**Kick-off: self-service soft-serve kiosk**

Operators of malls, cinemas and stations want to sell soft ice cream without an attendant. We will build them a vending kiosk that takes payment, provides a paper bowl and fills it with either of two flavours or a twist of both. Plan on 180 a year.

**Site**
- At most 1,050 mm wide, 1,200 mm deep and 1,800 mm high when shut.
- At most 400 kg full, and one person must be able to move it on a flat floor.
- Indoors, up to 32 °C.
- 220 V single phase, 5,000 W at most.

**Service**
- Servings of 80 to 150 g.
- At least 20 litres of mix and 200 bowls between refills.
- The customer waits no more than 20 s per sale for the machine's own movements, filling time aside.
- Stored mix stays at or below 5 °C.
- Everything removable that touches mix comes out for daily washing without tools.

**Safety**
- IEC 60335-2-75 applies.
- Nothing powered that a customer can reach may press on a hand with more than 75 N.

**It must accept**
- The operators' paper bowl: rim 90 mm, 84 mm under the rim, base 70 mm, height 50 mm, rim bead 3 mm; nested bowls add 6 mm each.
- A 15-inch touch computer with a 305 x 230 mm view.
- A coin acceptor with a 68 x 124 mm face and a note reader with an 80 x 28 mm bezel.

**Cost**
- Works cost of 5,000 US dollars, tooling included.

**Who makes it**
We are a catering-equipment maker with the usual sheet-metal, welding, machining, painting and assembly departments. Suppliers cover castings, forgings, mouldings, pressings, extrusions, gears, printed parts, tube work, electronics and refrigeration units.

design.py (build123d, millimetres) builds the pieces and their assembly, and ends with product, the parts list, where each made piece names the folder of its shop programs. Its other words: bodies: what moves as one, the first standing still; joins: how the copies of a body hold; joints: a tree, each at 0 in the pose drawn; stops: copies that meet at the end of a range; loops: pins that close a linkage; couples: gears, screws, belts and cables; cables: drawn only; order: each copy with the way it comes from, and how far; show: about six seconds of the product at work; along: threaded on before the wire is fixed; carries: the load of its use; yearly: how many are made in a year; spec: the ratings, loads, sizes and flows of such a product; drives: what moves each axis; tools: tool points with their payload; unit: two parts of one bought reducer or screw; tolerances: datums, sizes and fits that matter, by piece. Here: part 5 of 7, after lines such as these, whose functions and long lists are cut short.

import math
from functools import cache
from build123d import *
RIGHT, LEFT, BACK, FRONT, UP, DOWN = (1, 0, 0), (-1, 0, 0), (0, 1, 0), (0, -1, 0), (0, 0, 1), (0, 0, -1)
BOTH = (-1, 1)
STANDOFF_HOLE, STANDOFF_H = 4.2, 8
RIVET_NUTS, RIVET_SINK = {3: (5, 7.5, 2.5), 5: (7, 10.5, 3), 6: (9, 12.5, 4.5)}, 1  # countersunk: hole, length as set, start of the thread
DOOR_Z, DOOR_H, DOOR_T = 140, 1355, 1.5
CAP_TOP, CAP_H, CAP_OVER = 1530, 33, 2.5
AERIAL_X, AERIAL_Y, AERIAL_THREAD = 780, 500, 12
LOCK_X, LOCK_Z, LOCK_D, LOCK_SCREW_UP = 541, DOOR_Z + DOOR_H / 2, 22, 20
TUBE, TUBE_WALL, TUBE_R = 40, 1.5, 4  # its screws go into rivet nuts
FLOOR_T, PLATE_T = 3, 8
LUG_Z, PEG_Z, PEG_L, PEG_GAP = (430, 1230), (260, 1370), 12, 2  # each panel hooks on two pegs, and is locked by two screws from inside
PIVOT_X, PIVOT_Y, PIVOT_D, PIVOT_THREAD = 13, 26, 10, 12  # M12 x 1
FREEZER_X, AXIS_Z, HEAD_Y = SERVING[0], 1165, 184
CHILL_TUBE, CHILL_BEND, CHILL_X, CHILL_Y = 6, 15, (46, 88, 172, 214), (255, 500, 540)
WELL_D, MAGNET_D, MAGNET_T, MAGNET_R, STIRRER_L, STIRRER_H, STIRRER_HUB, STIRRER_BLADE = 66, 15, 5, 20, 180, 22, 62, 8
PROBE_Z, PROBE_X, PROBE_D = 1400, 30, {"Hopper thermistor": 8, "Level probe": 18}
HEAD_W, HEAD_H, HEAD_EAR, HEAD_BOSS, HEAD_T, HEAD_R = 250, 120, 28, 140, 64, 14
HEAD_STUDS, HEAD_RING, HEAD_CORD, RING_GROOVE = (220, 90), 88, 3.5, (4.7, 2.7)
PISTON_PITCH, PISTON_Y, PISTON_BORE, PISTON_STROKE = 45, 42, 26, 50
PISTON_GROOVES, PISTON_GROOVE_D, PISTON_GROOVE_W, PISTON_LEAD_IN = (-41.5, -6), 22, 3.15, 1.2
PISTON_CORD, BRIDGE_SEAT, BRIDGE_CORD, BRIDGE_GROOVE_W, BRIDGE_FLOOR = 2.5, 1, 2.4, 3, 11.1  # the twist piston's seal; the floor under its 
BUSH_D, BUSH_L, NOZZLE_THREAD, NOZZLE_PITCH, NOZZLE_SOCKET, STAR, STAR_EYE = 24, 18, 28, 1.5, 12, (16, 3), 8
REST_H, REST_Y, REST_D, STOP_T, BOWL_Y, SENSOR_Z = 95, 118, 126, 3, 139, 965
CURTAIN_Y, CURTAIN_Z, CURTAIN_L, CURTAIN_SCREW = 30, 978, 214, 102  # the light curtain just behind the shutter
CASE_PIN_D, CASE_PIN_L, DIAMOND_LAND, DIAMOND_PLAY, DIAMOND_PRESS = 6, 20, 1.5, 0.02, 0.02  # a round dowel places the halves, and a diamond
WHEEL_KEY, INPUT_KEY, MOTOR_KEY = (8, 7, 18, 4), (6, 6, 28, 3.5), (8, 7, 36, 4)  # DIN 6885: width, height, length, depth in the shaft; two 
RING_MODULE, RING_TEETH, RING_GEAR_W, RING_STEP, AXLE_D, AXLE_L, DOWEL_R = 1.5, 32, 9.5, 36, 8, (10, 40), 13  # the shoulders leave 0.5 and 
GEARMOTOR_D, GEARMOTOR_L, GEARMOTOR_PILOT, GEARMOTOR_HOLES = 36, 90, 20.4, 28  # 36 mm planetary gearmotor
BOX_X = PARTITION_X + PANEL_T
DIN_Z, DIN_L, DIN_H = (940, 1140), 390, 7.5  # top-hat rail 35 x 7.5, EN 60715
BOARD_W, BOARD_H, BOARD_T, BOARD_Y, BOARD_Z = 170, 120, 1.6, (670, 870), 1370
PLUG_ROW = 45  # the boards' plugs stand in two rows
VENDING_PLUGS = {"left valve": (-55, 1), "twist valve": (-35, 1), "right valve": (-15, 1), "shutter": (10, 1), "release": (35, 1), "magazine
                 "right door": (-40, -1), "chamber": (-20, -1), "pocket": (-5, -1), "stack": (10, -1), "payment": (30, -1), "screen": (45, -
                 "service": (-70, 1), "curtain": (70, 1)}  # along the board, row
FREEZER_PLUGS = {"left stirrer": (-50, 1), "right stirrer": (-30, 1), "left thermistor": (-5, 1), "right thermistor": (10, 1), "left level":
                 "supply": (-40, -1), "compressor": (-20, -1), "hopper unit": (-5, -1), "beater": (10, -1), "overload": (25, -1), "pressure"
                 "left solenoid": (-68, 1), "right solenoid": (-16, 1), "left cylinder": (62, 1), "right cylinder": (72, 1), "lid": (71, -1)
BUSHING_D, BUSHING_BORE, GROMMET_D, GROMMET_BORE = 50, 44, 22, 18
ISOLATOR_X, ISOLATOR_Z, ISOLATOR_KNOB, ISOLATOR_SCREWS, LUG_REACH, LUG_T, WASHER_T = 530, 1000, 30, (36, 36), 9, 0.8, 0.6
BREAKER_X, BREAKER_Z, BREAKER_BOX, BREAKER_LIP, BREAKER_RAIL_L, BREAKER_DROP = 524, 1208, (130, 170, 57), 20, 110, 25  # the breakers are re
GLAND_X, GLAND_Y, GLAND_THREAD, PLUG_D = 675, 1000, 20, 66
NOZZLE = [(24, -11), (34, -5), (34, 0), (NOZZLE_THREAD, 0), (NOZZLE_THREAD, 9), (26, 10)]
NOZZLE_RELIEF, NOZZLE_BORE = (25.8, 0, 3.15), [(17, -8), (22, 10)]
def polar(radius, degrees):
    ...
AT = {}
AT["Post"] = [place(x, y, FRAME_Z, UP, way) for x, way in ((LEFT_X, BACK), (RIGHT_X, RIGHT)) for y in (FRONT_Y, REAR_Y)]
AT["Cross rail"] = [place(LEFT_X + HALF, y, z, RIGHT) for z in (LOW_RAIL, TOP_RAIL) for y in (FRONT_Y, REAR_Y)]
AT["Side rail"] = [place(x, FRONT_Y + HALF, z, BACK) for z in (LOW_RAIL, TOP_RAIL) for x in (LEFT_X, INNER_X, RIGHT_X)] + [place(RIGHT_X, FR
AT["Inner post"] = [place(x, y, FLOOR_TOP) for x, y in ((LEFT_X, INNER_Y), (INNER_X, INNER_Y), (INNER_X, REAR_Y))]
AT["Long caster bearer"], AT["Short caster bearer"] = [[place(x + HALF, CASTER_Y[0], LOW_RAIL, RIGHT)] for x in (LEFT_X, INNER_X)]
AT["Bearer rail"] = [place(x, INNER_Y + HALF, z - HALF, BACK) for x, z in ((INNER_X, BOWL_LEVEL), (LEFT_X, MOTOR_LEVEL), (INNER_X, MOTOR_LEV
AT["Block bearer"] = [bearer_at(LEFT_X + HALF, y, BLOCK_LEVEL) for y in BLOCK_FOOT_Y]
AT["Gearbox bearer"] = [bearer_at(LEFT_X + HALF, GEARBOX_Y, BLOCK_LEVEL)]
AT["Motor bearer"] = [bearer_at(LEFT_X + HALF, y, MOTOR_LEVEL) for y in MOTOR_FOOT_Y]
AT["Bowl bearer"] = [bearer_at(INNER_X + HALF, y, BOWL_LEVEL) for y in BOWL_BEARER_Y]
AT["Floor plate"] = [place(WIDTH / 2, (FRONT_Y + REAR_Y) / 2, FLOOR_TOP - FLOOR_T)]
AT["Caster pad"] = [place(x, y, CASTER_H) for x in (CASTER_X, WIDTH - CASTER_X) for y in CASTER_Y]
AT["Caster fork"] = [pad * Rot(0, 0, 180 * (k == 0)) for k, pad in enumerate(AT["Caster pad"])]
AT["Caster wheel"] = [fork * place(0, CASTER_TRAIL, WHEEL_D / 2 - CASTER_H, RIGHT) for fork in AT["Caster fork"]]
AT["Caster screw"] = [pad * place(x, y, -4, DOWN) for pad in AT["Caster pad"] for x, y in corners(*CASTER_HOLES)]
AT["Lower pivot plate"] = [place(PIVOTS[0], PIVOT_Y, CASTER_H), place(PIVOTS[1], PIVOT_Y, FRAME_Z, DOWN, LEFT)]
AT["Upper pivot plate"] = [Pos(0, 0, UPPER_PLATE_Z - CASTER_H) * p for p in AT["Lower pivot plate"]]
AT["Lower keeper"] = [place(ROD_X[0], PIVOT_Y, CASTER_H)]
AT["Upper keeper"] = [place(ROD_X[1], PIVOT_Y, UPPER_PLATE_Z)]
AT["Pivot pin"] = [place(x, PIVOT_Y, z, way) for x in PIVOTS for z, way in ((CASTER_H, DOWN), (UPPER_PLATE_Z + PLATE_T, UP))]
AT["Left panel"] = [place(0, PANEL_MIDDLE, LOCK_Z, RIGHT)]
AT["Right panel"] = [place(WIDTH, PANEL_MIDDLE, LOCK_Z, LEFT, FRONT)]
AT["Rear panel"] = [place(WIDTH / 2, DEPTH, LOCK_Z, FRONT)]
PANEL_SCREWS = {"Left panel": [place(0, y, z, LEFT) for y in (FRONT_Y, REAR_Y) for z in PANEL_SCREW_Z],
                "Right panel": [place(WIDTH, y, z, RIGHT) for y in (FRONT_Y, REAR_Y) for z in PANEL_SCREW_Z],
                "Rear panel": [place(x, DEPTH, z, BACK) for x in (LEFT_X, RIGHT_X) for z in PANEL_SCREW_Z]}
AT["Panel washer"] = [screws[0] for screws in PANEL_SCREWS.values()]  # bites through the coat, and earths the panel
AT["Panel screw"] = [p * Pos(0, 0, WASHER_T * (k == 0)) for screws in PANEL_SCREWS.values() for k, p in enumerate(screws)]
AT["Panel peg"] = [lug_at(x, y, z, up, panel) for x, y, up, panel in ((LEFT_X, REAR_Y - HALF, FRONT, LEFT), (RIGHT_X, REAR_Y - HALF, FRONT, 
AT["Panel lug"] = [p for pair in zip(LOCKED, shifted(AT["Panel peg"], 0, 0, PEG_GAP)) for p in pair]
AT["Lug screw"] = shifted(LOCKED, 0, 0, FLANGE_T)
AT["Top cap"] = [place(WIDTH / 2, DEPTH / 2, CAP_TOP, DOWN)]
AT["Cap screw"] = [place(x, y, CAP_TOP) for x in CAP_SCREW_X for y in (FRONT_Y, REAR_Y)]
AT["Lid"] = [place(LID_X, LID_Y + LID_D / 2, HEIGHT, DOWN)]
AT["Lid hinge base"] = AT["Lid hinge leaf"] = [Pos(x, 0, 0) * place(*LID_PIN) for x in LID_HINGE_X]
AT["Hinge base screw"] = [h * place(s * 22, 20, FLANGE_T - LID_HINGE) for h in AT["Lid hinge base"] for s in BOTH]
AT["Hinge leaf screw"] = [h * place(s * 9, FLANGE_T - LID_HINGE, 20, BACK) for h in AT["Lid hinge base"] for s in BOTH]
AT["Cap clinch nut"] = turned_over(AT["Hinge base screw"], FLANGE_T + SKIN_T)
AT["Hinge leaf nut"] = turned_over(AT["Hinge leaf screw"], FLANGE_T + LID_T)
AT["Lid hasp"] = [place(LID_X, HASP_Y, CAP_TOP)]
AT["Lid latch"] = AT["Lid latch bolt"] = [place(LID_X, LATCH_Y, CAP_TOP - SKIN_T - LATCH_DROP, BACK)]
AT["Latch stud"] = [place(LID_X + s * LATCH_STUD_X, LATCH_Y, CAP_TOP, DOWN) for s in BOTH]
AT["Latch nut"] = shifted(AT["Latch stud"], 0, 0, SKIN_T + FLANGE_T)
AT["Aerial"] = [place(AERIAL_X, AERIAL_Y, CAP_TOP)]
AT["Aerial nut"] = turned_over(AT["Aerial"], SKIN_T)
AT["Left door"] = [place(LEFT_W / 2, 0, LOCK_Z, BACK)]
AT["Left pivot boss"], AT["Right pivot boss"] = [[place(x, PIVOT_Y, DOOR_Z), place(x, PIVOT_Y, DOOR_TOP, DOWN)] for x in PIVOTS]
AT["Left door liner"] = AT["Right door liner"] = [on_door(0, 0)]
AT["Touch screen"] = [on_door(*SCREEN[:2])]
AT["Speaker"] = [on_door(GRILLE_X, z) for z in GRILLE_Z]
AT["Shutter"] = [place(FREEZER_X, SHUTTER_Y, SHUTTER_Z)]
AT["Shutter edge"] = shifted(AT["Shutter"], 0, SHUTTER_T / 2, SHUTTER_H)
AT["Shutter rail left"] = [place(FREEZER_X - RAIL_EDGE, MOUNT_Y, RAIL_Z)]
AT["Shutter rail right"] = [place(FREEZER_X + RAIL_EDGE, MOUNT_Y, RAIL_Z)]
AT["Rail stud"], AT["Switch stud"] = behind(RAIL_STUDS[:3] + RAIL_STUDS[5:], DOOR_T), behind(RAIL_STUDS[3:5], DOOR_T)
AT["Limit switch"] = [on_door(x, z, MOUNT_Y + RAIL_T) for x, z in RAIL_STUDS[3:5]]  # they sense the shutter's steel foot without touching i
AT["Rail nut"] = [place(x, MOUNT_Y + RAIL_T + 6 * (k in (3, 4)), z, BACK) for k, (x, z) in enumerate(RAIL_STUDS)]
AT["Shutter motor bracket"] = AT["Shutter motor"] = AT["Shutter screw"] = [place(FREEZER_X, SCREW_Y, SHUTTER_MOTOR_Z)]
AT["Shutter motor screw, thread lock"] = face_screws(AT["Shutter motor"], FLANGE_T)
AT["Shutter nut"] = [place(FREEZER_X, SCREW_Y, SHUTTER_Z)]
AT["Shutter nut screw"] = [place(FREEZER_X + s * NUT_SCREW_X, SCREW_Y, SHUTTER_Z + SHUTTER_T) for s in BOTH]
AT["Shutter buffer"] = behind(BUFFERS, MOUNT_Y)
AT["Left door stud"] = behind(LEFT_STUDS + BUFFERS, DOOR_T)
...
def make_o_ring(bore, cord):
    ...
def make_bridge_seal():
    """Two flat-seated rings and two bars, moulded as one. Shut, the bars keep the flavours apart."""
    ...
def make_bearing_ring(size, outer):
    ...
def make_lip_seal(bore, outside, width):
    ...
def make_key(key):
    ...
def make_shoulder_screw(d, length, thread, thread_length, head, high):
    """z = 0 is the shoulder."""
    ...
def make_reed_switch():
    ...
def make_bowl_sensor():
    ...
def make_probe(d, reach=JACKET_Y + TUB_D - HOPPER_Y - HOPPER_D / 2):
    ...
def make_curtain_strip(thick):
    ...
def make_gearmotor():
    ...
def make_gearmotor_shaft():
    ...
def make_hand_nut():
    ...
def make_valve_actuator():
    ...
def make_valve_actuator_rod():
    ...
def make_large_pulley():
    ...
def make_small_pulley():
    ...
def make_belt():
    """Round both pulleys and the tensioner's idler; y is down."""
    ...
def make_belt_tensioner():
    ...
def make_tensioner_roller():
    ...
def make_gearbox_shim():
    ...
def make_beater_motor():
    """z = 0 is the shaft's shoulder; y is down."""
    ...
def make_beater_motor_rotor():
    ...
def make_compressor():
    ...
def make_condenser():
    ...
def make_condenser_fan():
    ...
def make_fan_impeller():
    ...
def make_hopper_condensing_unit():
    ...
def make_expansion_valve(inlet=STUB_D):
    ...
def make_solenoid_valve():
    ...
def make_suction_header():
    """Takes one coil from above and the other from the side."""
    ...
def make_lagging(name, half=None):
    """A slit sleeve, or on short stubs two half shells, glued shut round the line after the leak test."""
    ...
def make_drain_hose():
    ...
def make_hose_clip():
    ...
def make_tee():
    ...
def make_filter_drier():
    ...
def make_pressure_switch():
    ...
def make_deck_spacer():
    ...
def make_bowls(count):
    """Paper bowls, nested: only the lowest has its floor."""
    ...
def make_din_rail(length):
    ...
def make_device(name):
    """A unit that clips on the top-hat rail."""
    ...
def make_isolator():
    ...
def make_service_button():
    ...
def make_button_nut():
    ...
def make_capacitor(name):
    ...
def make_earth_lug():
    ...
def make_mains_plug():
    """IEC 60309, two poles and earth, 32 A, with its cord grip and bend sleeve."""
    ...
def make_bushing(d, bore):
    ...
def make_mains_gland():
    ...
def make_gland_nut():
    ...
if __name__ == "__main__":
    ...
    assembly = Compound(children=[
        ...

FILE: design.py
        *[at * make_clinch_nut(4) for at in AT["Tub clinch nut"]],  # Tub clinch nut
        *[at * make_probe(PROBE_D["Hopper thermistor"]) for at in AT["Hopper thermistor"]],  # Hopper thermistor
        *[at * make_probe(PROBE_D["Level probe"]) for at in AT["Level probe"]],  # Level probe
        *[at * make_beater_shaft() for at in AT["Beater shaft"]],  # Beater shaft
        *[at * make_beater_spider() for at in AT["Beater spider"]],  # Beater spider
        *[at * make_beater_flight() for at in AT["Beater flight"]],  # Beater flight
        *[at * make_scraper_blade() for at in AT["Scraper blade"]],  # Scraper blade
        *[at * make_blade_spring() for at in AT["Blade spring"]],  # Blade spring
        *[at * make_beater_bush() for at in AT["Beater bush"]],  # Beater bush
        *[at * make_o_ring(HEAD_RING, HEAD_CORD) for at in AT["Head ring"]],  # Head ring
        *[at * make_screw("ROD", 8, 50) for at in AT["Head stud"]],  # Head stud
        *[at * make_hand_nut() for at in AT["Hand nut"]],  # Hand nut
        AT["Head magnet"][0] * make_pin(MAGNET_D, MAGNET_T),  # Head magnet-1
        AT["Head plug"][0] * make_head_plug(),  # Head plug-1
        *[at * make_draw_piston() for at in AT["Draw piston"]],  # Draw piston
        *[at * make_o_ring(PISTON_GROOVE_D, PISTON_CORD) for at in AT["Piston ring"]],  # Piston ring
        AT["Twist piston"][0] * make_twist_piston(),  # Twist piston-1
        AT["Bridge seal"][0] * make_bridge_seal(),  # Bridge seal-1
        *[at * make_valve_claw() for at in AT["Valve claw"]],  # Valve claw
        *[at * make_star_nozzle() for at in AT["Star nozzle"]],  # Star nozzle
        AT["Actuator bracket"][0] * make_actuator_bracket(),  # Actuator bracket-1
        *[at * make_valve_actuator() for at in AT["Valve actuator"]],  # Valve actuator
        *[at * make_valve_actuator_rod() for at in AT["Valve actuator rod"]],  # Valve actuator rod
        *[at * make_screw("ISO4762", 4, 10) for at in AT["Actuator screw"]],  # Actuator screw
        *[at * make_screw("ISO4762", 6, 10) for at in AT["Actuator bracket screw"]],  # Actuator bracket screw
        *[at * make_reed_switch() for at in AT["Reed switch"]],  # Reed switch
        *[at * make_screw("ISO7380", 3, 12) for at in AT["Reed switch screw"]],  # Reed switch screw
        AT["Front panel"][0] * make_front_panel(),  # Front panel-1
        *[at * make_screw("ISO7380", 5, 10) for at in AT["Front panel screw"]],  # Front panel screw
        AT["Drive guard"][0] * make_drive_guard(),  # Drive guard-1
        *[at * make_screw("ISO7380", 5, 10) for at in AT["Guard screw"]],  # Guard screw
        AT["Isolator"][0] * make_isolator(),  # Isolator-1
        *[at * make_screw("ISO7380", 4, 10) for at in AT["Isolator screw"]],  # Isolator screw
        AT["Serving chamber"][0] * make_serving_chamber(),  # Serving chamber-1
        *[at * make_chamber_side() for at in AT["Chamber side"]],  # Chamber side
        *[at * make_screw("ISO7380", 5, 8) for at in AT["Chamber screw"]],  # Chamber screw
        *[at * make_clinch_nut(5) for at in AT["Chamber clinch nut"]],  # Chamber clinch nut
        AT["Drip tray"][0] * make_drip_tray(),  # Drip tray-1
        AT["Bowl rest"][0] * make_bowl_rest(),  # Bowl rest-1
        AT["Served bowl"][0] * make_bowls(1),  # Served bowl-1
        AT["Bowl stop"][0] * make_bowl_stop(),  # Bowl stop-1
        AT["Light curtain"][0] * make_curtain_strip(14),  # Light curtain-1
        AT["Curtain reflector"][0] * make_curtain_strip(8),  # Curtain reflector-1
        *[at * make_screw("ISO7380", 3, 8) for at in AT["Curtain screw"]],  # Curtain screw
        AT["Curtain bushing"][0] * make_bushing(GROMMET_D, GROMMET_BORE),  # Curtain bushing-1
        AT["Service button"][0] * make_service_button(),  # Service button-1
        AT["Button nut"][0] * make_button_nut(),  # Button nut-1
        AT["Inner drip tray"][0] * make_inner_drip_tray(),  # Inner drip tray-1
        AT["Drain spigot"][0] * make_drain_spigot(),  # Drain spigot-1
        AT["Drain hose"][0] * make_drain_hose(),  # Drain hose-1
        AT["Hose clip"][0] * make_hose_clip(),  # Hose clip-1
        *[at * make_drip_tray_end() for at in AT["Drip tray end"]],  # Drip tray end
        *[at * make_inner_tray_end() for at in AT["Inner tray end"]],  # Inner tray end
        AT["Gearbox front"][0] * make_gearbox_front(),  # Gearbox front-1
        AT["Gearbox rear"][0] * make_gearbox_rear(),  # Gearbox rear-1
        *[at * make_screw("ISO4762", 6, 35) for at in AT["Gearbox screw"]],  # Gearbox screw
        AT["Gearbox dowel"][0] * make_pin(CASE_PIN_D, CASE_PIN_L),  # Gearbox dowel-1
        AT["Gearbox diamond pin"][0] * make_diamond_pin(),  # Gearbox diamond pin-1
        *[at * make_screw("ISO4762", 8, 20) for at in AT["Gearbox foot screw"]],  # Gearbox foot screw
        *[at * make_gearbox_shim() for at in AT["Gearbox shim"]],  # Gearbox shim
        *[at * make_output_shaft() for at in AT["Output shaft"]],  # Output shaft
        *[at * make_gear_wheel() for at in AT["Gear wheel"]],  # Gear wheel
        *[at * make_key(WHEEL_KEY) for at in AT["Wheel key"]],  # Wheel key
        *[at * make_wheel_spacer() for at in AT["Wheel spacer"]],  # Wheel spacer
        AT["Pinion shaft"][0] * make_pinion_shaft(),  # Pinion shaft-1
        *[at * make_bearing_ring("6907", False) for at in AT["Output front bearing inner"]],  # Output front bearing inner
        *[at * make_bearing_ring("6907", True) for at in AT["Output front bearing outer"]],  # Output front bearing outer
        *[at * make_bearing_ring("6005", False) for at in AT["Output rear bearing inner"]],  # Output rear bearing inner
        *[at * make_bearing_ring("6005", True) for at in AT["Output rear bearing outer"]],  # Output rear bearing outer
        AT["Input front bearing inner"][0] * make_bearing_ring("6303", False),  # Input front bearing inner-1
        AT["Input front bearing outer"][0] * make_bearing_ring("6303", True),  # Input front bearing outer-1
        AT["Input rear bearing inner"][0] * make_bearing_ring("6205", False),  # Input rear bearing inner-1
        AT["Input rear bearing outer"][0] * make_bearing_ring("6205", True),  # Input rear bearing outer-1

        *[at * make_lip_seal(35, 47, 10) for at in AT["Output seal"]],  # Output seal
        AT["Input seal"][0] * make_lip_seal(20, 35, 10),  # Input seal-1
        AT["Large pulley"][0] * make_large_pulley(),  # Large pulley-1
        AT["Belt"][0] * make_belt(),  # Belt-1
        AT["Small pulley"][0] * make_small_pulley(),  # Small pulley-1
        AT["Input key"][0] * make_key(INPUT_KEY),  # Input key-1
        AT["Motor key"][0] * make_key(MOTOR_KEY),  # Motor key-1
        *[at * make_screw("ISO4026", 6, 10) for at in AT["Pulley set screw, thread lock"]],  # Pulley set screw, thread lock
        AT["Beater motor"][0] * make_beater_motor(),  # Beater motor-1
        AT["Beater motor rotor"][0] * make_beater_motor_rotor(),  # Beater motor rotor-1
        *[at * make_screw("ISO4762", 8, 25) for at in AT["Motor bolt"]],  # Motor bolt
        *[at * make_nut(8, 2.4) for at in AT["Motor nut"]],  # Motor nut
        AT["Belt tensioner"][0] * make_belt_tensioner(),  # Belt tensioner-1
        AT["Tensioner roller"][0] * make_tensioner_roller(),  # Tensioner roller-1
        AT["Tensioner screw"][0] * make_screw("ISO4762", 8, 40),  # Tensioner screw-1
        AT["Tensioner nut"][0] * make_nut(8, 2.4),  # Tensioner nut-1
        AT["Compressor"][0] * make_compressor(),  # Compressor-1
        *[at * make_screw("ISO4762", 6, 35) for at in AT["Compressor screw"]],  # Compressor screw
        AT["Condenser"][0] * make_condenser(),  # Condenser-1
        AT["Condenser fan"][0] * make_condenser_fan(),  # Condenser fan-1
        AT["Fan impeller"][0] * make_fan_impeller(),  # Fan impeller-1
        *[at * make_screw("ISO7380", 5, 10) for at in AT["Fan screw, thread lock"]],  # Fan screw, thread lock
        AT["Hopper condensing unit"][0] * make_hopper_condensing_unit(),  # Hopper condensing unit-1
        *[at * make_screw("ISO4762", 6, 16) for at in AT["Floor screw"]],  # Floor screw
        AT["Pressure switch"][0] * make_pressure_switch(),  # Pressure switch-1
        AT["Tee"][0] * make_tee(),  # Tee-1
        *[at * make_expansion_valve() for at in AT["Expansion valve"]],  # Expansion valve
        *[at * make_solenoid_valve() for at in AT["Solenoid valve"]],  # Solenoid valve
        AT["Hopper expansion valve"][0] * make_expansion_valve(CHILL_TUBE),  # Hopper expansion valve-1
        AT["Filter drier"][0] * make_filter_drier(),  # Filter drier-1
        AT["Discharge line"][0] * make_discharge_line(),  # Discharge line-1
        AT["Liquid line"][0] * make_liquid_line(),  # Liquid line-1
        *[at * make_branch_line() for at in AT["Branch line"]],  # Branch line
        AT["Suction line"][0] * make_suction_line(),  # Suction line-1
        AT["Suction header"][0] * make_suction_header(),  # Suction header-1
        AT["Suction branch"][0] * make_suction_branch(),  # Suction branch-1
        AT["Suction tail"][0] * make_suction_tail(),  # Suction tail-1
        *[at * make_hopper_elbow() for at in AT["Hopper elbow"]],  # Hopper elbow
        AT["Hopper suction line"][0] * make_hopper_suction_line(),  # Hopper suction line-1
        AT["Hopper liquid line"][0] * make_hopper_liquid_line(),  # Hopper liquid line-1
        AT["Suction lagging"][0] * make_lagging("Suction lagging"),  # Suction lagging-1
        AT["Branch lagging"][0] * make_lagging("Branch lagging", Keep.TOP),  # Branch lagging-1
        AT["Branch lagging back"][0] * make_lagging("Branch lagging", Keep.BOTTOM),  # Branch lagging back-1
        AT["Hopper suction lagging"][0] * make_lagging("Hopper suction lagging"),  # Hopper suction lagging-1
        AT["Hopper inlet lagging"][0] * make_lagging("Hopper inlet lagging"),  # Hopper inlet lagging-1
        *[at * make_lagging("Valve lagging", Keep.TOP) for at in AT["Valve lagging"]],  # Valve lagging
        AT["Bowl pocket"][0] * make_bowl_pocket(),  # Bowl pocket-1
        *[at * make_pocket_side() for at in AT["Pocket side"]],  # Pocket side
        *[at * make_screw("ISO7380", 5, 10) for at in AT["Pocket screw"]],  # Pocket screw
        AT["Pocket bushing"][0] * make_bushing(GROMMET_D, GROMMET_BORE),  # Pocket bushing-1
        AT["Release deck"][0] * make_release_deck(),  # Release deck-1
        AT["Bowl chute"][0] * make_bowl_chute(),  # Bowl chute-1
        AT["Motor guard"][0] * make_motor_guard(),  # Motor guard-1
        *[at * make_screw("ISO7380", 5, 8) for at in AT["Motor guard screw"]],  # Motor guard screw
        *[at * make_clinch_nut(5) for at in AT["Guard clinch nut"]],  # Guard clinch nut
        *[at * make_release_gear() for at in AT["Release gear"]],  # Release gear
        AT["Release drive gear"][0] * make_release_drive_gear(),  # Release drive gear-1
        *[at * make_left_release_screw() for at in AT["Left release screw"]],  # Left release screw
        *[at * make_right_release_screw() for at in AT["Right release screw"]],  # Right release screw
        *[at * make_pin(4, 20) for at in AT["Release dowel"]],  # Release dowel
        *[at * make_shoulder_screw(AXLE_D, AXLE_L[0], 6, 11, 13, 5.5) for at in AT["Gear axle"]],  # Gear axle
        *[at * make_shoulder_screw(AXLE_D, AXLE_L[1], 6, 11, 13, 5.5) for at in AT["Screw axle"]],  # Screw axle
        *[at * make_nut(6, 1.8) for at in AT["Axle nut"]],  # Axle nut
        AT["Release motor"][0] * make_gearmotor(),  # Release motor-1
        AT["Release motor shaft"][0] * make_gearmotor_shaft(),  # Release motor shaft-1
        *[at * make_screw("ISO10642", 3, 8) for at in AT["Release motor screw"]],  # Release motor screw
        AT["Gear set screw"][0] * make_screw("ISO4026", 4, 8),  # Gear set screw-1
        *[at * make_deck_spacer() for at in AT["Deck spacer"]],  # Deck spacer
        *[at * make_nut(5) for at in AT["Spacer nut"]],  # Spacer nut
        *[at * make_screw("ISO7380", 5, 10) for at in AT["Deck screw"]],  # Deck screw
        AT["Magazine deck"][0] * make_magazine_deck(),  # Magazine deck-1
        AT["Magazine motor"][0] * make_gearmotor(),  # Magazine motor-1
        AT["Magazine motor shaft"][0] * make_gearmotor_shaft(),  # Magazine motor shaft-1
        *[at * make_screw("ISO7380", 3, 8) for at in AT["Magazine motor screw, thread lock"]],  # Magazine motor screw, thread lock
        AT["Magazine spindle"][0] * make_magazine_spindle(),  # Magazine spindle-1
        AT["Spindle set screw"][0] * make_screw("ISO4026", 4, 5),  # Spindle set screw-1
        *[at * make_magazine_disc() for at in AT["Magazine disc"]],  # Magazine disc
        *[at * make_magazine_tube() for at in AT["Magazine tube"]],  # Magazine tube
        *[at * make_bowls(58) for at in AT["Bowl stack"]],  # Bowl stack
        AT["Last bowls"][0] * make_bowls(2),  # Last bowls-1
        AT["Magazine steady"][0] * make_magazine_steady(),  # Magazine steady-1
        AT["Steady bush"][0] * make_steady_bush(),  # Steady bush-1
        *[at * make_screw("ISO7380", 5, 8) for at in AT["Steady screw"]],  # Steady screw
        *[at * make_bowl_sensor() for at in AT["Bowl sensor"]],  # Bowl sensor
        *[at * make_screw("ISO7380", 3, 8) for at in AT["Bowl sensor screw"]],  # Bowl sensor screw
        AT["Partition"][0] * make_partition(),  # Partition-1
        *[at * make_screw("ISO7380", 5, 10) for at in AT["Partition screw"]],  # Partition screw
        AT["Electrical box"][0] * make_electrical_box(),  # Electrical box-1
        *[at * make_screw("ISO7380", 5, 8) for at in AT["Box screw"]],  # Box screw
        *[at * make_clinch_nut(5) for at in AT["Partition clinch nut"]],  # Partition clinch nut
        AT["Box cover"][0] * make_box_cover(),  # Box cover-1
        *[at * make_screw("ISO7380", 4, 8) for at in AT["Box cover screw"]],  # Box cover screw
        *[at * make_clinch_nut(4) for at in AT["Box clinch nut"]],  # Box clinch nut
        *[at * make_din_rail(DIN_L) for at in AT["DIN rail"]],  # DIN rail
        *[at * make_pin(4, 8) for at in AT["Box stud"]],  # Box stud
        *[at * make_nut(4) for at in AT["Box nut"]],  # Box nut
        AT["Terminal block"][0] * make_device("Terminal block"),  # Terminal block-1
        AT["Breaker box"][0] * make_breaker_box(),  # Breaker box-1
        *[at * make_screw("ISO7380", 4, 8) for at in AT["Breaker box screw"]],  # Breaker box screw
        *[at * make_clinch_nut(4) for at in AT["Breaker clinch nut"]],  # Breaker clinch nut
        AT["Breaker rail"][0] * make_din_rail(BREAKER_RAIL_L),  # Breaker rail-1
        *[at * make_pin(4, 8) for at in AT["Breaker stud"]],  # Breaker stud
        *[at * make_nut(4) for at in AT["Breaker nut"]],  # Breaker nut
        AT["Breaker bushing"][0] * make_bushing(BUSHING_D, BUSHING_BORE),  # Breaker bushing-1
        AT["Feed bushing"][0] * make_bushing(GROMMET_D, GROMMET_BORE),  # Feed bushing-1
        AT["Residual-current breaker"][0] * make_device("Residual-current breaker"),  # Residual-current breaker-1
        *[at * make_device("Motor breaker") for at in AT["Motor breaker"]],  # Motor breaker
        AT["Branch breaker"][0] * make_device("Branch breaker"),  # Branch breaker-1
        AT["Fuse block"][0] * make_device("Fuse block"),  # Fuse block-1
        AT["Compressor capacitor"][0] * make_capacitor("Compressor capacitor"),  # Compressor capacitor-1
        AT["Start capacitor"][0] * make_capacitor("Start capacitor"),  # Start capacitor-1
        AT["Fan capacitor"][0] * make_capacitor("Fan capacitor"),  # Fan capacitor-1
        *[at * make_nut(8) for at in AT["Capacitor nut"]],  # Capacitor nut
        *[at * make_device("Contactor") for at in AT["Contactor"]],  # Contactor
        AT["Overload relay"][0] * make_device("Overload relay"),  # Overload relay-1
        AT["Supply 24 V"][0] * make_device("Supply 24 V"),  # Supply 24 V-1

        AT["Supply 12 V"][0] * make_device("Supply 12 V"),  # Supply 12 V-1
        AT["Buffer module"][0] * make_device("Buffer module"),  # Buffer module-1
        AT["Modem"][0] * make_device("Modem"),  # Modem-1
        AT["Vending board"][0] * make_vending_board(),  # Vending board-1
        AT["Freezer board"][0] * make_freezer_board(),  # Freezer board-1
        *[at * make_pin(STANDOFF_HOLE, STANDOFF_H, 3) for at in AT["Board standoff"]],  # Board standoff
        *[at * make_screw("ISO7380", 3, 6) for at in AT["Board screw"]],  # Board screw
        *[at * make_bushing(BUSHING_D, BUSHING_BORE) for at in AT["Cable bushing"]],  # Cable bushing
        AT["Mains gland"][0] * make_mains_gland(),  # Mains gland-1
        AT["Gland nut"][0] * make_gland_nut(),  # Gland nut-1
        AT["Mains plug"][0] * make_mains_plug(),  # Mains plug-1
        *[at * make_pin(5, 10) for at in AT["Earth stud"]],  # Earth stud
        *[at * make_pin(10, WASHER_T, 5.3) for at in AT["Earth washer"]],  # Earth washer
        *[at * make_earth_lug() for at in AT["Earth lug"]],  # Earth lug
        *[at * make_nut(5) for at in AT["Earth nut"]],  # Earth nut
        *[at * make_screw("ISO7380", 5, 10) for at in AT["Earth screw"]],  # Earth screw
        *[at * make_rivet_nut(5) for at in AT["Post rivet nut"]],  # Post rivet nut
        *[at * make_rivet_nut(5) for at in AT["Inner rivet nut"]],  # Inner rivet nut
        *[at * make_rivet_nut(5) for at in AT["Cap rivet nut"]],  # Cap rivet nut
        *[at * make_rivet_nut(5) for at in AT["Bearer rivet nut"]],  # Bearer rivet nut
        *[at * make_rivet_nut(3) for at in AT["Switch rivet nut"]],  # Switch rivet nut
        *[at * make_rivet_nut(6) for at in AT["Floor rivet nut"]],  # Floor rivet nut
    ])


# ============================================================ Cables
# Rails    220 V 25 A    plug, cord of 3 x 2.5 mm2, isolator, residual-current breaker, then three branch breakers, all on the front panel.
#                        It draws 16 A running, and 19 A with every motor at full load
#          24 V 10 A     supply and buffer module, which shuts the valves if the mains fails: both boards, each with its own fuse
#          24 V drives   5 A, switched on the vending board by the two door switches in series, which stop the drives. With a door
#                        open, the service button bridges them while it is held, and works only the valves, for draining, or the magazine.
#                        The rail starts softly, in 3 ms. Its branch to the release and magazine drives is switched by the flap switch, which no button bridges
#          12 V 10 A     supply and fuse block: screen 4 A, note reader and coin acceptor 2 A, modem 1 A
#          5 V 1 A       a converter on each board: controller, encoders and potentiometers
# Mains    C16, 1.5 mm2  beater motor, 9 A: beater contactor and overload relay; its coil is fed through the head switch and the overload
#                        contact. After a trip the board keeps it off until it is started from the screen
#          C16, 1.5 mm2  compressor, 7 A, with its run capacitor: compressor contactor; its coil is fed through the pressure switch. The
#                        valves hold the pressures apart at rest, so a start capacitor with its relay lies across the run capacitor
#          C6, 0.75 mm2  terminals: both supplies; hopper unit, 1.2 A, by its contactor; condenser fan, 0.6 A, with its run
#                        capacitor, by the compressor contactor's third pole
# Earth    from the cord to the terminals, the box and the frame; from the frame to each door and to the front panel
# Vending  a DRV8871 each, whose current limit sets the peak force: valves 0.9 A, shutter 0.5 A, release 1.4 A, magazine 0.6 A. Their
# board    potentiometers, encoders and limit switches come back in the same cable. The light curtain blocks the shutter's closing input
#          while a beam is broken. Bowl sensors: filtered inputs, the chamber's three on one resistor ladder. Payment units: ccTalk.
#          Screen and freezer board: RS-485
# Freezer  three coils, 0.2 A, two solenoid valves, 0.4 A, and two stirrers, 0.35 A: a low-side switch each. Each cylinder's thermistor
# board    works its own solenoid valve. Stirrer encoders, thermistors, level probes, lid switch and current transformer: filtered inputs
# Plugs    a lead fits only sockets of its own pin-out. JST VH 2: supply. XH 2: solenoid valves and hopper unit; XH 3: 24 V sensors;
#          XH 4: overload relay; XH 5, 6 and 8: motors; XH 7: payment and flap switch. PH 2: thermistors, lid and door switches; PH 3: RS-485; PH 4: service
#          button; PH 5: the chamber's sensors. XA 2: compressor coil; XA 3: beater coil. Micro-Fit 2: pressure switch; 3: head switch
# Each line below names its cable.

MAINS, POWER, SIGNAL, EARTH = "black rubber", "#c8501e plastic", "grey plastic", "#8cb428 plastic"
CABLE_BEND = 3.2  # diameters


def plug(board, name):
    """Where a socket stands on the vending board (0) or the freezer board (1)."""
    along, row = (VENDING_PLUGS, FREEZER_PLUGS)[board][name]
    return BOX_X + STANDOFF_H + BOARD_T, BOARD_Y[board] + along, BOARD_Z + row * PLUG_ROW


def cable(d, finish, *way):
    """A body's name, then the corners that are tied to it; a second name and its corners, where the cable passes a hinge."""
    through, r = [], CABLE_BEND * d
    starts = [k for k, item in enumerate(way) if isinstance(item, str)]
    for start, end in zip(starts, starts[1:] + [len(way)]):
        points = [Vector(p) for p in way[start + 1:end]]
        for k, (a, b) in enumerate(zip(points, points[1:])):
            heading = (b - a).normalized()
            ends = [a + heading * r * (k > 0), b - heading * r * (k < len(points) - 2)]
            through += [[way[start], [round(v, 1) for v in p], [round(v, 2) + 0 for v in heading]] for p in ends[:1 + ((ends[1] - ends[0]).length > 2)]]
    return {"d": d, "finish": finish, "through": through}


CABLES = [
    # Mains
    cable(9, MAINS, "frame", (GLAND_X - 145, GLAND_Y, PLUG_D / 2), (GLAND_X, GLAND_Y, PLUG_D / 2), (675, 1000, 540), (600, 1000, 540), (600, 280, 540),
          (540, 280, 540), (540, 280, 990), (540, 246, 990)),  # plug to isolator; the cord outside is 3 m long, and drawn short
    cable(8, MAINS, "frame", (550, 220, 1024), (550, 220, 1105), (550, 285, 1105), (497, 285, 1105), (497, 285, 1256), (497, 215, 1256),
          (497, 215, 1224)),  # isolator to residual-current breaker
    *[cable(4, MAINS, "frame", (488, y, 1142), (488, y, 1129), (x, y, 1129), (x, y, 1142)) for x, y in ((524, 225), (542, 215), (560, 205))],  # on to the branch breakers, cores of 4 mm2
    cable(8, MAINS, "frame", (529, 215, 1224), (529, 215, 1256), (529, 330, 1256), (600, 330, 1256), (600, 680, 1256), (700, 680, 1256),
          (700, 850, 1256), (700, 850, 979)),  # C16 to beater contactor
    cable(8, MAINS, "frame", (542, 215, 1224), (542, 215, 1265), (542, 320, 1265), (610, 320, 1265), (610, 670, 1265), (703, 670, 1265),
          (703, 815, 1265), (703, 815, 1030), (703, 750, 1030), (703, 750, 979)),  # C16 to compressor contactor
    cable(6, MAINS, "frame", (555, 215, 1224), (555, 215, 1256), (555, 310, 1256), (615, 310, 1256), (615, 660, 1256), (675, 660, 1256),
          (675, 570, 1256), (675, 570, 1000), (675, 610, 1000), (675, 610, 968)),  # C6 to terminals
    cable(4, EARTH, "frame", (554, 220, 1000), (585, 220, 1000), (585, 220, 1100), (585, 260, 1100), (625, 260, 1100), (625, 260, 1270),
          (625, 660, 1270), (660, 660, 1270), (660, 570, 1270), (660, 570, 990), (660, 605, 990), (660, 605, 968)),  # the cord's earth to the terminals
    cable(3, EARTH, "frame", (670, 610, 912), (670, 610, 900), (645, 610, 900), (645, 610, 858), (665, 610, 858), (665, 649, 858), (653.8, 649, 858)),  # earth stud
    cable(3, EARTH, "frame", (670, 635, 912), (670, 635, 885), (690, 635, 885), (690, 768, 885), (690, 768, 815), (690, 985, 815),
          (690, 985, 250), (626, 985, 250), (626, 1009.4, 250)),  # earth to the frame
    cable(3, EARTH, "frame", (55.6, 219, 1200), (109, 219, 1200), (109, 204.6, 1200)),  # earth to the front panel
    cable(5, MAINS, "frame", (690, 860, 901), (690, 860, 850), (690, 900, 850), (690, 900, 905)),  # beater contactor to overload relay
    cable(8, MAINS, "frame", (665, 920, 905), (665, 920, 840), (720, 920, 840), (720, 760, 840), (720, 760, 785), (645, 760, 785), (645, 760, 530),
          (590, 760, 530), (590, 680, 530), (590, 680, 760), (195, 680, 760), (195, 590, 760), (195, 590, 870)),  # overload relay to beater motor
    cable(9, MAINS, "frame", (705, 770, 901), (705, 770, 785), (645, 770, 785), (645, 380, 785), (645, 380, 515), (645, 310, 515), (330, 310, 515),
          (330, 342, 515)),  # compressor: run, start, common and earth
    cable(5, MAINS, "frame", (728, 737.5, 955), (728, 632, 955), (728, 632, 931.2)),  # its run capacitor
    cable(5, MAINS, "frame", (750, 632, 931.2), (750, 632, 955), (750, 685, 955), (750, 685, 931.2)),  # on to its start capacitor
    cable(4, MAINS, "frame", (732, 737.5, 925), (732, 722, 925), (732, 722, 886.2)),  # the fan's run capacitor
    cable(6, MAINS, "frame", (660, 770, 901), (660, 770, 840), (660, 815, 840), (710, 815, 840), (710, 775, 840), (710, 775, 775), (645, 775, 775),
          (645, 775, 410), (320, 775, 410), (320, 800, 410)),  # condenser fan
    cable(6, MAINS, "frame", (660, 810, 901), (660, 810, 850), (710, 810, 850), (710, 760, 850), (710, 760, 810), (710, 685, 810), (770, 685, 810),
          (770, 685, 375), (770, 725, 375), (770, 725, 351)),  # hopper unit
    cable(5, MAINS, "frame", (655, 645, 968), (655, 645, 1000), (655, 750, 1000), (655, 750, 979)),  # the fan's pole of the compressor contactor
    cable(5, MAINS, "frame", (670, 645, 968), (670, 645, 1000), (670, 800, 1000), (670, 800, 979)),  # hopper unit contactor
    cable(5, MAINS, "frame", (655, 615, 968), (655, 615, 1077.5)),  # 24 V supply
    cable(5, MAINS, "frame", (655, 630, 968), (655, 630, 1060), (655, 690, 1060), (655, 690, 1077.5)),  # 12 V supply
    # In the box
    cable(5, POWER, "frame", (715, 620, 1202.5), (715, 620, 1220), (715, 740, 1220), (715, 740, 1202.5)),  # 24 V to buffer
    cable(5, POWER, "frame", plug(0, "supply"), (695, 605, 1325), (695, 605, 1220), (695, 740, 1220), (695, 740, 1202.5)),  # 24 V to vending board
    cable(5, POWER, "frame", plug(1, "supply"), (695, 830, 1325), (695, 830, 1220), (695, 785, 1220), (695, 785, 1202.5)),  # 24 V to freezer board
    cable(4, SIGNAL, "frame", plug(0, "link"), (665, 730, 1325), (665, 810, 1325), plug(1, "link")),  # RS-485 between the boards
    cable(5, POWER, "frame", (660, 710, 1202.5), (660, 710, 1230), (660, 803, 1230), (660, 803, 1175)),  # 12 V to fuse block
    cable(4, POWER, "frame", (655, 818, 1175), (655, 818, 1205), (655, 850, 1205), (655, 850, 1185)),  # 12 V to modem
    cable(3, SIGNAL, "frame", (668, 885, 1185), (668, 885, 1295), (668, 580, 1295), (668, 580, 1435), (700, 580, 1435), (700, 500, 1435),
          (AERIAL_X, AERIAL_Y, 1435), (AERIAL_X, AERIAL_Y, CAP_TOP - 12)),  # coaxial lead to the aerial
    cable(4, POWER, "frame", plug(1, "compressor"), (695, 850, 1325), (695, 850, 1025), (695, 770, 1025), (695, 770, 979)),  # coil of the compressor contactor
    cable(4, POWER, "frame", plug(1, "hopper unit"), (695, 865, 1325), (695, 865, 995), (695, 820, 995), (695, 820, 979)),  # coil of the hopper unit contactor

    cable(4, POWER, "frame", plug(1, "beater"), (695, 880, 1325), (695, 970, 1325), (695, 970, 995), (695, 870, 995), (695, 870, 979)),  # coil of the beater contactor
    cable(4, SIGNAL, "frame", plug(1, "overload"), (690, 895, 1325), (690, 965, 1325), (690, 965, 990), (690, 920, 990), (690, 920, 975)),  # overload contact and current transformer
    # From the freezer board
    cable(4, POWER, "frame", plug(1, "left stirrer"), (665, 820, 1415), (665, 820, 1275), (665, 865, 1275), (630, 865, 1275), (630, 445, 1275),
          (630, 445, 1340), (190, 445, 1340), (190, 445, 1235), (190, 395, 1235), (190, 395, 1253)),  # left stirrer
    cable(4, POWER, "frame", plug(1, "right stirrer"), (670, 840, 1415), (670, 840, 1275), (670, 870, 1275), (630, 870, 1275), (630, 900, 1275),
          (630, 900, 1235), (630, 395, 1235), (450, 395, 1235), (450, 395, 1253)),  # right stirrer
    cable(4, SIGNAL, "frame", plug(1, "left thermistor"), (670, 865, 1415), (670, 825, 1415), (670, 825, 1270), (670, 860, 1270), (625, 860, 1270),
          (625, 590, 1270), (625, 590, 1340), (159, 590, 1340), (159, 620, 1340), (159, 620, 1400), (159, 606, 1400)),  # left thermistor
    cable(4, SIGNAL, "frame", plug(1, "left level"), (665, 900, 1415), (665, 900, 1270), (665, 865, 1270), (620, 865, 1270), (620, 585, 1270),
          (620, 585, 1335), (219, 585, 1335), (219, 620, 1335), (219, 620, 1400), (219, 606, 1400)),  # left level probe
    cable(4, SIGNAL, "frame", plug(1, "right thermistor"), (695, 880, 1415), (695, 880, 1265), (625, 880, 1265), (625, 580, 1265), (625, 580, 1330),
          (419, 580, 1330), (419, 620, 1330), (419, 620, 1400), (419, 606, 1400)),  # right thermistor
    cable(4, SIGNAL, "frame", plug(1, "right level"), (670, 920, 1415), (670, 920, 1280), (670, 865, 1280), (625, 865, 1280), (625, 620, 1280),
          (625, 620, 1400), (479, 620, 1400), (479, 606, 1400)),  # right level probe
    cable(4, SIGNAL, "frame", plug(1, "pressure"), (665, 915, 1325), (665, 915, 1265), (665, 885, 1265), (590, 885, 1265), (590, 1025, 1265),
          (590, 1025, 705), (590, 970, 705), (540, 970, 705), (540, 970, 691)),  # pressure switch
    cable(4, SIGNAL, "frame", plug(1, "head"), (665, 930, 1325), (665, 930, 1460), (665, 570, 1460), (665, 570, 1420), (695, 570, 1420),
          (695, 540, 1420), (645, 540, 1420), (645, 180, 1420), (440, 180, 1420), (440, 180, 1235), (426, 180, 1235)),  # head switch
    cable(4, POWER, "frame", plug(1, "left solenoid"), (675, 802, 1415), (675, 802, 1255), (675, 860, 1255), (615, 860, 1255), (615, 860, 1125),
          (615, 380, 1125), (585, 380, 1125), (585, 380, 945), (585, 300, 945), (175, 300, 945), (175, 261, 945)),  # left solenoid valve
    cable(4, POWER, "frame", plug(1, "right solenoid"), (680, 854, 1415), (680, 854, 1255), (680, 880, 1255), (620, 880, 1255), (620, 880, 1130),
          (620, 370, 1130), (590, 370, 1130), (590, 370, 950), (590, 290, 950), (375, 290, 950), (375, 261, 950)),  # right solenoid valve
    cable(4, SIGNAL, "frame", plug(1, "left cylinder"), (675, 932, 1415), (675, 932, 1250), (675, 872, 1250), (625, 872, 1250), (625, 872, 1320),
          (625, 290, 1320), (254, 290, 1320), (254, 215, 1320), (254, 215, 1254)),  # left cylinder's thermistor
    cable(4, SIGNAL, "frame", plug(1, "right cylinder"), (680, 942, 1415), (680, 942, 1260), (680, 876, 1260), (620, 876, 1260), (620, 876, 1310),
          (620, 280, 1310), (384, 280, 1310), (384, 215, 1310), (384, 215, 1254)),  # right cylinder's thermistor
    cable(4, SIGNAL, "frame", plug(1, "lid"), (670, 941, 1325), (670, 941, 1455), (670, 575, 1455), (670, 575, 1425), (700, 575, 1425),
          (700, 530, 1425), (700, 530, 1500), (645, 530, 1500), (645, 151, 1500), (645, 151, 1474), (580, 151, 1474), (580, 151, 1514), (335, 151, 1514)),  # lid switch
    # From the vending board
    cable(5, POWER, "frame", plug(0, "left valve"), (695, 615, 1415), (695, 540, 1415), (645, 540, 1415), (645, 185, 1415), (274, 185, 1415),
          (274, 161, 1415)),  # left valve
    cable(5, POWER, "frame", plug(0, "twist valve"), (700, 635, 1415), (700, 550, 1415), (700, 550, 1460), (645, 550, 1460), (645, 185, 1460),
          (319, 185, 1460), (319, 159, 1460)),  # twist valve
    cable(5, POWER, "frame", plug(0, "right valve"), (705, 655, 1415), (705, 520, 1415), (650, 520, 1415), (650, 520, 1460), (650, 180, 1460),
          (364, 180, 1460), (364, 159, 1460)),  # right valve
    cable(4, POWER, "frame", plug(0, "release"), (710, 705, 1415), (710, 535, 1415), (770, 535, 1415), (770, 535, 800), (830, 535, 800),
          (830, 310, 800), (856, 310, 800), (856, 272, 800)),  # release motor
    cable(4, POWER, "frame", plug(0, "magazine"), (715, 725, 1415), (715, 545, 1415), (715, 545, 805), (835, 545, 805), (835, 330, 805),
          (780, 330, 805), (780, 330, 843)),  # magazine motor
    cable(4, SIGNAL, "frame", plug(0, "chamber"), (675, 650, 1325), (675, 680, 1325), (675, 680, 1270), (590, 680, 1270), (590, 570, 1270),
          (590, 570, 1045), (590, 255, 1045), (590, 255, 965), (590, 218, 965), (364, 218, 965), (364, 202.8, 965)),  # sensors in the chamber
    cable(4, SIGNAL, "frame", plug(0, "curtain"), (665, 740, 1415), (665, 740, 1275), (665, 672, 1275), (585, 672, 1275), (585, 565, 1275),
          (585, 565, 1034), (585, 260, 1034), (475, 260, 1034), (475, 260, 1060), (475, 150, 1060), (461, 100, 1060), (461, 39, 1060)),  # light curtain
    cable(4, SIGNAL, "frame", plug(0, "service"), (665, 600, 1415), (665, 600, 1275), (665, 666, 1275), (580, 666, 1275), (580, 560, 1275),
          (580, 560, 1040), (580, 265, 1040), (580, 265, 920), (530, 265, 920), (530, 218.8, 920)),  # service button
    *[cable(3, SIGNAL, "frame", (FREEZER_X + s * 17, 198, SENSOR_Z), (FREEZER_X + s * (PISTON_PITCH - 17), 198, SENSOR_Z)) for s in BOTH],  # from each to the next
    cable(4, SIGNAL, "frame", plug(0, "pocket"), (670, 665, 1325), (670, 665, 1410), (710, 665, 1410), (710, 540, 1410), (710, 540, 620),
          (710, 390, 620), (780, 390, 620), (780, 374, 620)),  # sensor in the pocket
    cable(4, SIGNAL, "frame", plug(0, "stack"), (720, 680, 1325), (720, 680, 1415), (720, 540, 1415), (720, 540, 1000), (643, 540, 1000),
          (643, 141, 1000), (778, 141, 1000), (778, 141, 960)),  # stack sensor
    cable(4, POWER, "frame", plug(0, "left door"), (705, 620, 1325), (705, 620, 1410), (705, 550, 1410), (645, 550, 1410), (645, 550, 1485),
          (645, 185, 1485), (388, 185, 1485), (388, 67, 1485)),  # left door switch
    cable(4, POWER, "frame", plug(0, "right door"), (725, 630, 1325), (725, 630, 1420), (725, 525, 1420), (650, 525, 1420), (650, 525, 1485),
          (650, 85, 1485), (565, 85, 1485), (565, 67, 1485)),  # right door switch
    # Over the hinges: each hangs free beside the pivots for 310, and comes up again in a drip loop
    cable(3, EARTH, "frame", (30, 100.6, 1430), (30, 115, 1430), (30, 115, 1455), (70, 115, 1455), (70, 25, 1455), (70, 25, 1440), "left door",
          (40, 25, 1130), (40, 25, 1115), (40, 5, 1115), (81, 5, 1115), (81, 30, 1115), (81, 30, 1200), (81, 17.6, 1200)),  # earth strap
    cable(6, POWER, "frame", plug(0, "shutter"), (675, 680, 1415), (675, 680, 1375), (675, 635, 1375), (725, 635, 1375), (725, 635, 1425),
          (725, 545, 1425), (645, 545, 1425), (645, 180, 1425), (285, 180, 1425), (285, 180, 1465), (50, 180, 1465), (50, 25, 1465), (50, 25, 1440),
          "left door", (20, 25, 1130), (20, 25, 420), (310, 25, 420), (310, 25, 445)),  # shutter motor, encoder and limit switches
    cable(5, POWER, "frame", (678, 803, 1175), (678, 803, 1235), (678, 690, 1235), (678, 690, 1440), (715, 690, 1440), (715, 545, 1440), (645, 545, 1440), (645, 175, 1440),
          (645, 175, 1405), (60, 175, 1405), (60, 175, 1460), (60, 25, 1460), (60, 25, 1440), "left door", (30, 25, 1130), (30, 25, 1110),
          (90, 25, 1110), (90, 60, 1110), (55, 60, 1110), (55, 60, 315), (100, 60, 315), (100, 5, 315), (100, 5, 280), (100, 40, 280), (55, 40, 280),
          (55, 40, 1290), (163, 40, 1290)),  # 12 V to screen
    cable(4, SIGNAL, "frame", plug(0, "screen"), (720, 715, 1325), (720, 715, 1430), (720, 545, 1430), (645, 545, 1430), (645, 185, 1430),
          (280, 185, 1430), (280, 185, 1485), (60, 185, 1485), (60, 15, 1485), (60, 15, 1440), "left door", (30, 15, 1130), (30, 15, 1105),
          (60, 15, 1105), (60, 55, 1105), (90, 55, 1105), (90, 10, 1105), (90, 10, 1300), (90, 40, 1300), (163, 40, 1300)),  # RS-485 to screen
    cable(4, SIGNAL, "frame", (660, 900, 1185), (660, 900, 1320), (660, 575, 1320), (660, 575, 1435), (695, 575, 1435), (695, 515, 1435),
          (650, 515, 1435), (650, 185, 1435), (650, 185, 1405), (50, 185, 1405), (50, 185, 1485), (50, 15, 1485), (50, 15, 1440), "left door",
          (20, 15, 1130), (20, 15, 1100), (85, 15, 1100), (85, 45, 1100), (85, 45, 1205), (85, 10, 1205), (85, 10, 1310), (85, 40, 1310),
          (163, 40, 1310)),  # modem to screen
    cable(4, SIGNAL, "frame", plug(0, "payment"), (720, 700, 1325), (720, 700, 1420), (720, 535, 1420), (655, 535, 1420), (655, 535, 1485),
          (655, 55, 1485), (895, 55, 1485), (895, 55, 1455), (895, 25, 1455), (895, 25, 1440), "right door", (925, 25, 1130), (925, 25, 1110),
          (890, 25, 1110), (890, 60, 1110), (890, 60, 1235), (890, 30, 1235), (850, 30, 1235), (850, 30, 1253.5)),  # payment bus, with two cores for the flap switch
    cable(4, POWER, "frame", (678, 811, 1175), (678, 811, 1242), (678, 705, 1242), (678, 705, 1330), (725, 705, 1330), (725, 705, 1430), (725, 545, 1430), (725, 545, 1485),
          (895, 545, 1485), (895, 15, 1485), (895, 15, 1440), "right door", (925, 15, 1130), (925, 15, 1115), (885, 15, 1115), (885, 60, 1115),
          (885, 60, 1235), (835, 60, 1235), (835, 30, 1235), (835, 30, 1253.5)),  # 12 V to note reader and coin acceptor
    cable(3, EARTH, "frame", (933, 100.6, 1430), (933, 115, 1430), (933, 115, 1455), (885, 115, 1455), (885, 25, 1455), (885, 25, 1440),
          "right door", (915, 25, 1130), (915, 25, 1115), (890, 25, 1115), (890, 50, 1115), (890, 50, 1200), (860, 50, 1200), (860, 30, 1200),
          (882, 30, 1200), (882, 17.6, 1200)),  # earth strap
    # On the doors
    cable(4, SIGNAL, "left door", (363, 40, 1375), (430, 40, 1375), (430, 40, 1405), (430, 10, 1405), (460, 10, 1405), (460, 45, 1405),
          (460, 45, 1360), (460, 31, 1360)),  # upper speaker
    cable(4, SIGNAL, "left door", (363, 40, 1315), (430, 40, 1315), (430, 40, 1255), (430, 10, 1255), (460, 10, 1255), (460, 45, 1255),
          (460, 45, 1290), (460, 31, 1290)),  # lower speaker
    cable(4, SIGNAL, "left door", (325, 20, 445), (325, 20, 430), (495, 20, 430), (495, 20, 565), (477, 20, 565)),  # lower limit switch
    cable(4, SIGNAL, "left door", (325, 30, 445), (325, 30, 430), (325, 60, 430), (495, 60, 430), (495, 60, 565), (495, 20, 565), (495, 20, 810),
          (477, 20, 810)),  # upper limit switch
    cable(4, SIGNAL, "right door", (778.5, 30, 1280), (697, 30, 1280)),  # coin acceptor
    cable(4, SIGNAL, "right door", (790, 30, 1253.5), (790, 30, 1190), (820, 30, 1190), (820, 30, 1160), (749, 30, 1160)),  # change hopper
    cable(3, SIGNAL, "right door", (850, 90, 1253.5), (850, 90, 1190), (897, 90, 1190), (897, 90, 1000), (897, 4.5, 1000), (897, 4.5, 579),
          (858, 4.5, 579)),  # flap switch
]


# ============================================================ The product

def every(*names):
    """Copies by name: all of a piece, or one that is numbered."""
    return [copy for name in names for copy in ([f"{name}-{k + 1}" for k in range(len(AT[name]))] if name in AT else [name])]


def share(k, count, *names):
    """The k-th of count equal shares of those pieces' copies."""
    return [copy for name in names for copy in every(name)[k * len(AT[name]) // count:(k + 1) * len(AT[name]) // count]]


def at(copy):
    name, _, number = copy.rpartition("-")
    return AT[name][int(number) - 1]


def point(copy, x=0, y=0, z=0):
    return [round(v, 2) for v in (at(copy) * Pos(x, y, z)).position]


def earthing(k):
    """What sits on that earth point, in order."""
    return f"Earth washer-{k}", f"Earth lug-{k}", f"Earth nut-{k}" if k <= 4 else f"Earth screw-{k - 4}"


def join(how, many, few):
    """Joins each copy of the first to its share of the second."""
    many, few = [every(*n) if isinstance(n, list) else every(n) for n in (many, few)]
    return [[copy, few[k * len(few) // len(many)], how] for k, copy in enumerate(many)]


def seated(name, *hosts):
    """Sets each rivet nut in the nearest of those tubes."""
    off_axis = lambda host, copy: math.hypot(*tuple((at(host).inverse() * at(copy)).position)[:2])
    return [[copy, min(every(*hosts), key=lambda host: off_axis(host, copy)), "crimp"] for copy in every(name)]

def put(names, way=UP, travel=40, **more):
    return [{"put": every(*names) if isinstance(names, list) else every(names), "from": list(way), "travel": travel, **more}]


def lead(names, *path):
    return [{"put": every(*names) if isinstance(names, list) else every(names), "path": [list(p) for p in path]}]


def fit(*names, travel=35, way=1):
    """Fasteners, each along its own axis."""
    ways = {}
    for copy in every(*names):
        ways.setdefault(tuple(round(way * v, 4) + 0 for v in Plane(at(copy)).z_dir), []).append(copy)
    return [step for axis, copies in ways.items() for step in put(copies, axis, travel)]


def singly(*names, travel=35):
    return [step for copy in every(*names) for step in fit(copy, travel=travel)]


def from_below(name, drop, reach, middle=lambda k: FREEZER_X):
    """Screws that are brought in from the side, and then go up."""
    return [step for k, copy in enumerate(every(name)) for step in lead(copy, (0, 0, -drop), (math.copysign(reach, at(copy).position.X - middle(k)), 0, 0))]


def group(name, *steps):
    return [{"group": name, "steps": [step for some in steps for step in some]}]


def hooked(panel, edge, hand, along, out):
    """A panel goes on its pegs, swings in about that edge, and is screwed from inside."""
    k = list(PANEL_SCREWS).index(panel)
    swing = {"turn": {"at": [*edge, LOCK_Z], "axis": list(UP), "angle": 2.5 * hand}}
    return (group(panel.lower(), put(panel), put(share(k, 3, "Panel lug"), [-v for v in out]))
            + [{**lead(f"@{panel.lower()}", [PEG_L * v for v in along], [TUBE * v for v in out])[0], **swing}]
            + [step for copy in share(k, 3, "Lug screw") for step in lead(copy, [-17 * v for v in along], [-32 * v for v in out], (0, 0, DOOR_H))])


def thread(d, start, end, male=False, pitch=None):
    return {"male": male, "d": d, "pitch": pitch or PITCH[d], "from": list(start), "to": list(end)}


def tapped(d, spots, z0, z1):
    return [thread(d, (x, y, z0), (x, y, z1)) for x, y in spots]


def made(material, finish, *names, folder=None, **more):
    return {name: {"folder": folder or name.lower().replace(" ", "_"), "material": material, "finish": finish, **more} for name in names}


def standard(size, *names, finish="stainless steel", **more):
    return {name: {"bought": size, "finish": finish, **more} for name in names}


def bought(name, what, finish, material, grams, **more):
    return {name: {"bought": what, "finish": finish, "material": material, "grams": grams, **more}}


def rivet_nuts(d, grams, *names):
    _, length, start = RIVET_NUTS[d]
    return {key: value for name in names for key, value in bought(f"{name} rivet nut", f"knurled countersunk rivet nut M{d}", ZINC, "steel", grams, threads=tapped(d, [(0, 0)], -start, -length)).items()}


def gearmotor(name, what, shaft="shaft"):
    holes_ = tapped(3, [polar(GEARMOTOR_HOLES / 2, 45 + 90 * k) for k in range(4)], 0, -8)
    return {**bought(f"{name} motor", what, "zinc steel", "steel", 420, threads=holes_), **bought(f"{name} motor {shaft}", what, "steel", "steel", 16)}


WHITE, FRAME_PAINT, STEEL, BLACK, ZINC = "#d6dad8 paint", "#8a9094 paint", "stainless steel", "black plastic", "zinc steel"
S235, DC01, DX51, SS304, SS301, POM = "mild steel S235", "steel DC01", "galvanised steel DX51D", "stainless steel 304", "stainless spring steel 301", "acetal (POM)"
A286 = "hardened stainless steel A286"  # clinch nuts and studs that go into stainless sheet
SHUTTER_DRIVE = "DC motor 24 V 20 W 2400 rpm with Hall encoder, Tr8x2 lead screw and nut"
ACTUATOR = "linear screw actuator 24 V 15 W, 200 N, 20 mm/s, 50 stroke, guided rod with M6 end, end switches and potentiometer"
MOTOR = "capacitor induction motor 220 V 1500 W 1420 rpm, IEC 90L B3, with thermal cut-out"
FAN = "external-rotor motor with axial fan 350, 220 V 130 W 1380 rpm, with guard"
LATCH = "slam latch, spring bolt 8, with lid switch 24 V"
CURTAIN_THREADS = tapped(3, [(0, s * CURTAIN_SCREW) for s in BOTH], 0, 8)

PIECES = {
    **made(S235, FRAME_PAINT, "Post", "Cross rail", "Side rail", "Inner post", "Bearer rail", "Block bearer", "Gearbox bearer", "Motor bearer", "Bowl bearer",
           "Long caster bearer", "Short caster bearer", "Floor plate", "Caster pad", "Lower keeper", "Upper keeper"),
    **made(S235, FRAME_PAINT, "Lower pivot plate", "Upper pivot plate", threads=[thread(PIVOT_THREAD, (0, 0, 0), (0, 0, PLATE_T), pitch=1)]),
    **made("stainless steel 303", STEEL, "Pivot pin", threads=[thread(PIVOT_THREAD, (0, 0, -2), (0, 0, -PLATE_T), True, 1)]),
    **made(DC01, WHITE, "Left door", "Right door", "Left door liner", "Right door liner", "Left panel", "Right panel", "Rear panel", "Panel lug"),
    **made(S235, WHITE, "Left pivot boss", "Right pivot boss", folder="pivot_boss"),
    **made(DC01, "#b0543e paint", "Shutter"), **made(DC01, "#985a42 paint", "Bowl flap"),
    **made(DX51, ZINC, "Shutter motor bracket", "Coin shelf", "Cash box", "Partition", "Electrical box", "Box cover", "Magazine steady", "Lock rod", "Drive guard", "Breaker box"),
    **made(SS304, STEEL, "Top cap", "Lid", "Head plate", "Rear plate", "Freezing cylinder", "Cylinder end", "Cylinder jacket", "Block foot", "Feed pipe", "Hopper tub",
           "Left hopper", "Right hopper", "Hopper cover", "Air tube", "Stirrer post", "Stirrer plate", "Beater shaft", "Beater spider", "Beater flight",
           "Actuator bracket", "Front panel", "Serving chamber", "Chamber side", "Drip tray", "Bowl rest", "Inner drip tray", "Bowl pocket", "Pocket side",
           "Release deck", "Bowl chute", "Magazine deck", "Magazine spindle", "Magazine disc", "Bowl stop", "Drip tray end", "Inner tray end", "Lid hasp", "Valve claw",
           "Drain spigot", "Motor guard"),
    **made(SS301, STEEL, "Blade spring", flexible=True),
    **made(POM, "white plastic", "Shutter rail left", "Shutter rail right", "Stirrer", "Scraper blade", "Beater bush", "Draw piston", "Twist piston", "Release gear", "Release drive gear",
           "Left release screw", "Right release screw", "Steady bush", "Stirrer plug", "Head plug"),
    **made(POM, "white plastic", "Dispensing head", threads=[thread(NOZZLE_THREAD, (k * PISTON_PITCH, -HEAD_H / 2, PISTON_Y), (k * PISTON_PITCH, NOZZLE_SOCKET - HEAD_H / 2, PISTON_Y), pitch=NOZZLE_PITCH) for k in (-1, 0, 1)]),
    **made(POM, "white plastic", "Star nozzle", threads=[thread(NOZZLE_THREAD, (0, 0, NOZZLE_RELIEF[2]), (0, 0, NOZZLE[-1][1]), True, NOZZLE_PITCH)]),
    **made("copper", "copper", "Evaporator coil", "Hopper coil", "Chill plate", "Feed sleeve", "Suction tail", *LINES),
    **made("aluminium A356", "aluminium", "Gearbox front", "Gearbox rear"), **made("aluminium 6061-T6", "aluminium", "Magnet disc"),
    **made("steel C45", "steel", "Output shaft", "Gear wheel", "Pinion shaft", "Wheel spacer"),
    **made("acrylic", "clear", "Magazine tube"), **made("FR4", "green", "Vending board", "Freezer board"),

    **standard("ISO7380 M5x10", "Panel screw", "Cap screw", "Hinge leaf screw", "Cover screw", "Front panel screw", "Guard screw", "Fan screw, thread lock", "Pocket screw", "Deck screw",
               "Partition screw", "Earth screw"),
    **standard("ISO7380 M5x8", "Hinge base screw", "Chamber screw", "Steady screw", "Box screw", "Motor guard screw"), **standard("ISO7380 M5x12", "Lug screw"),
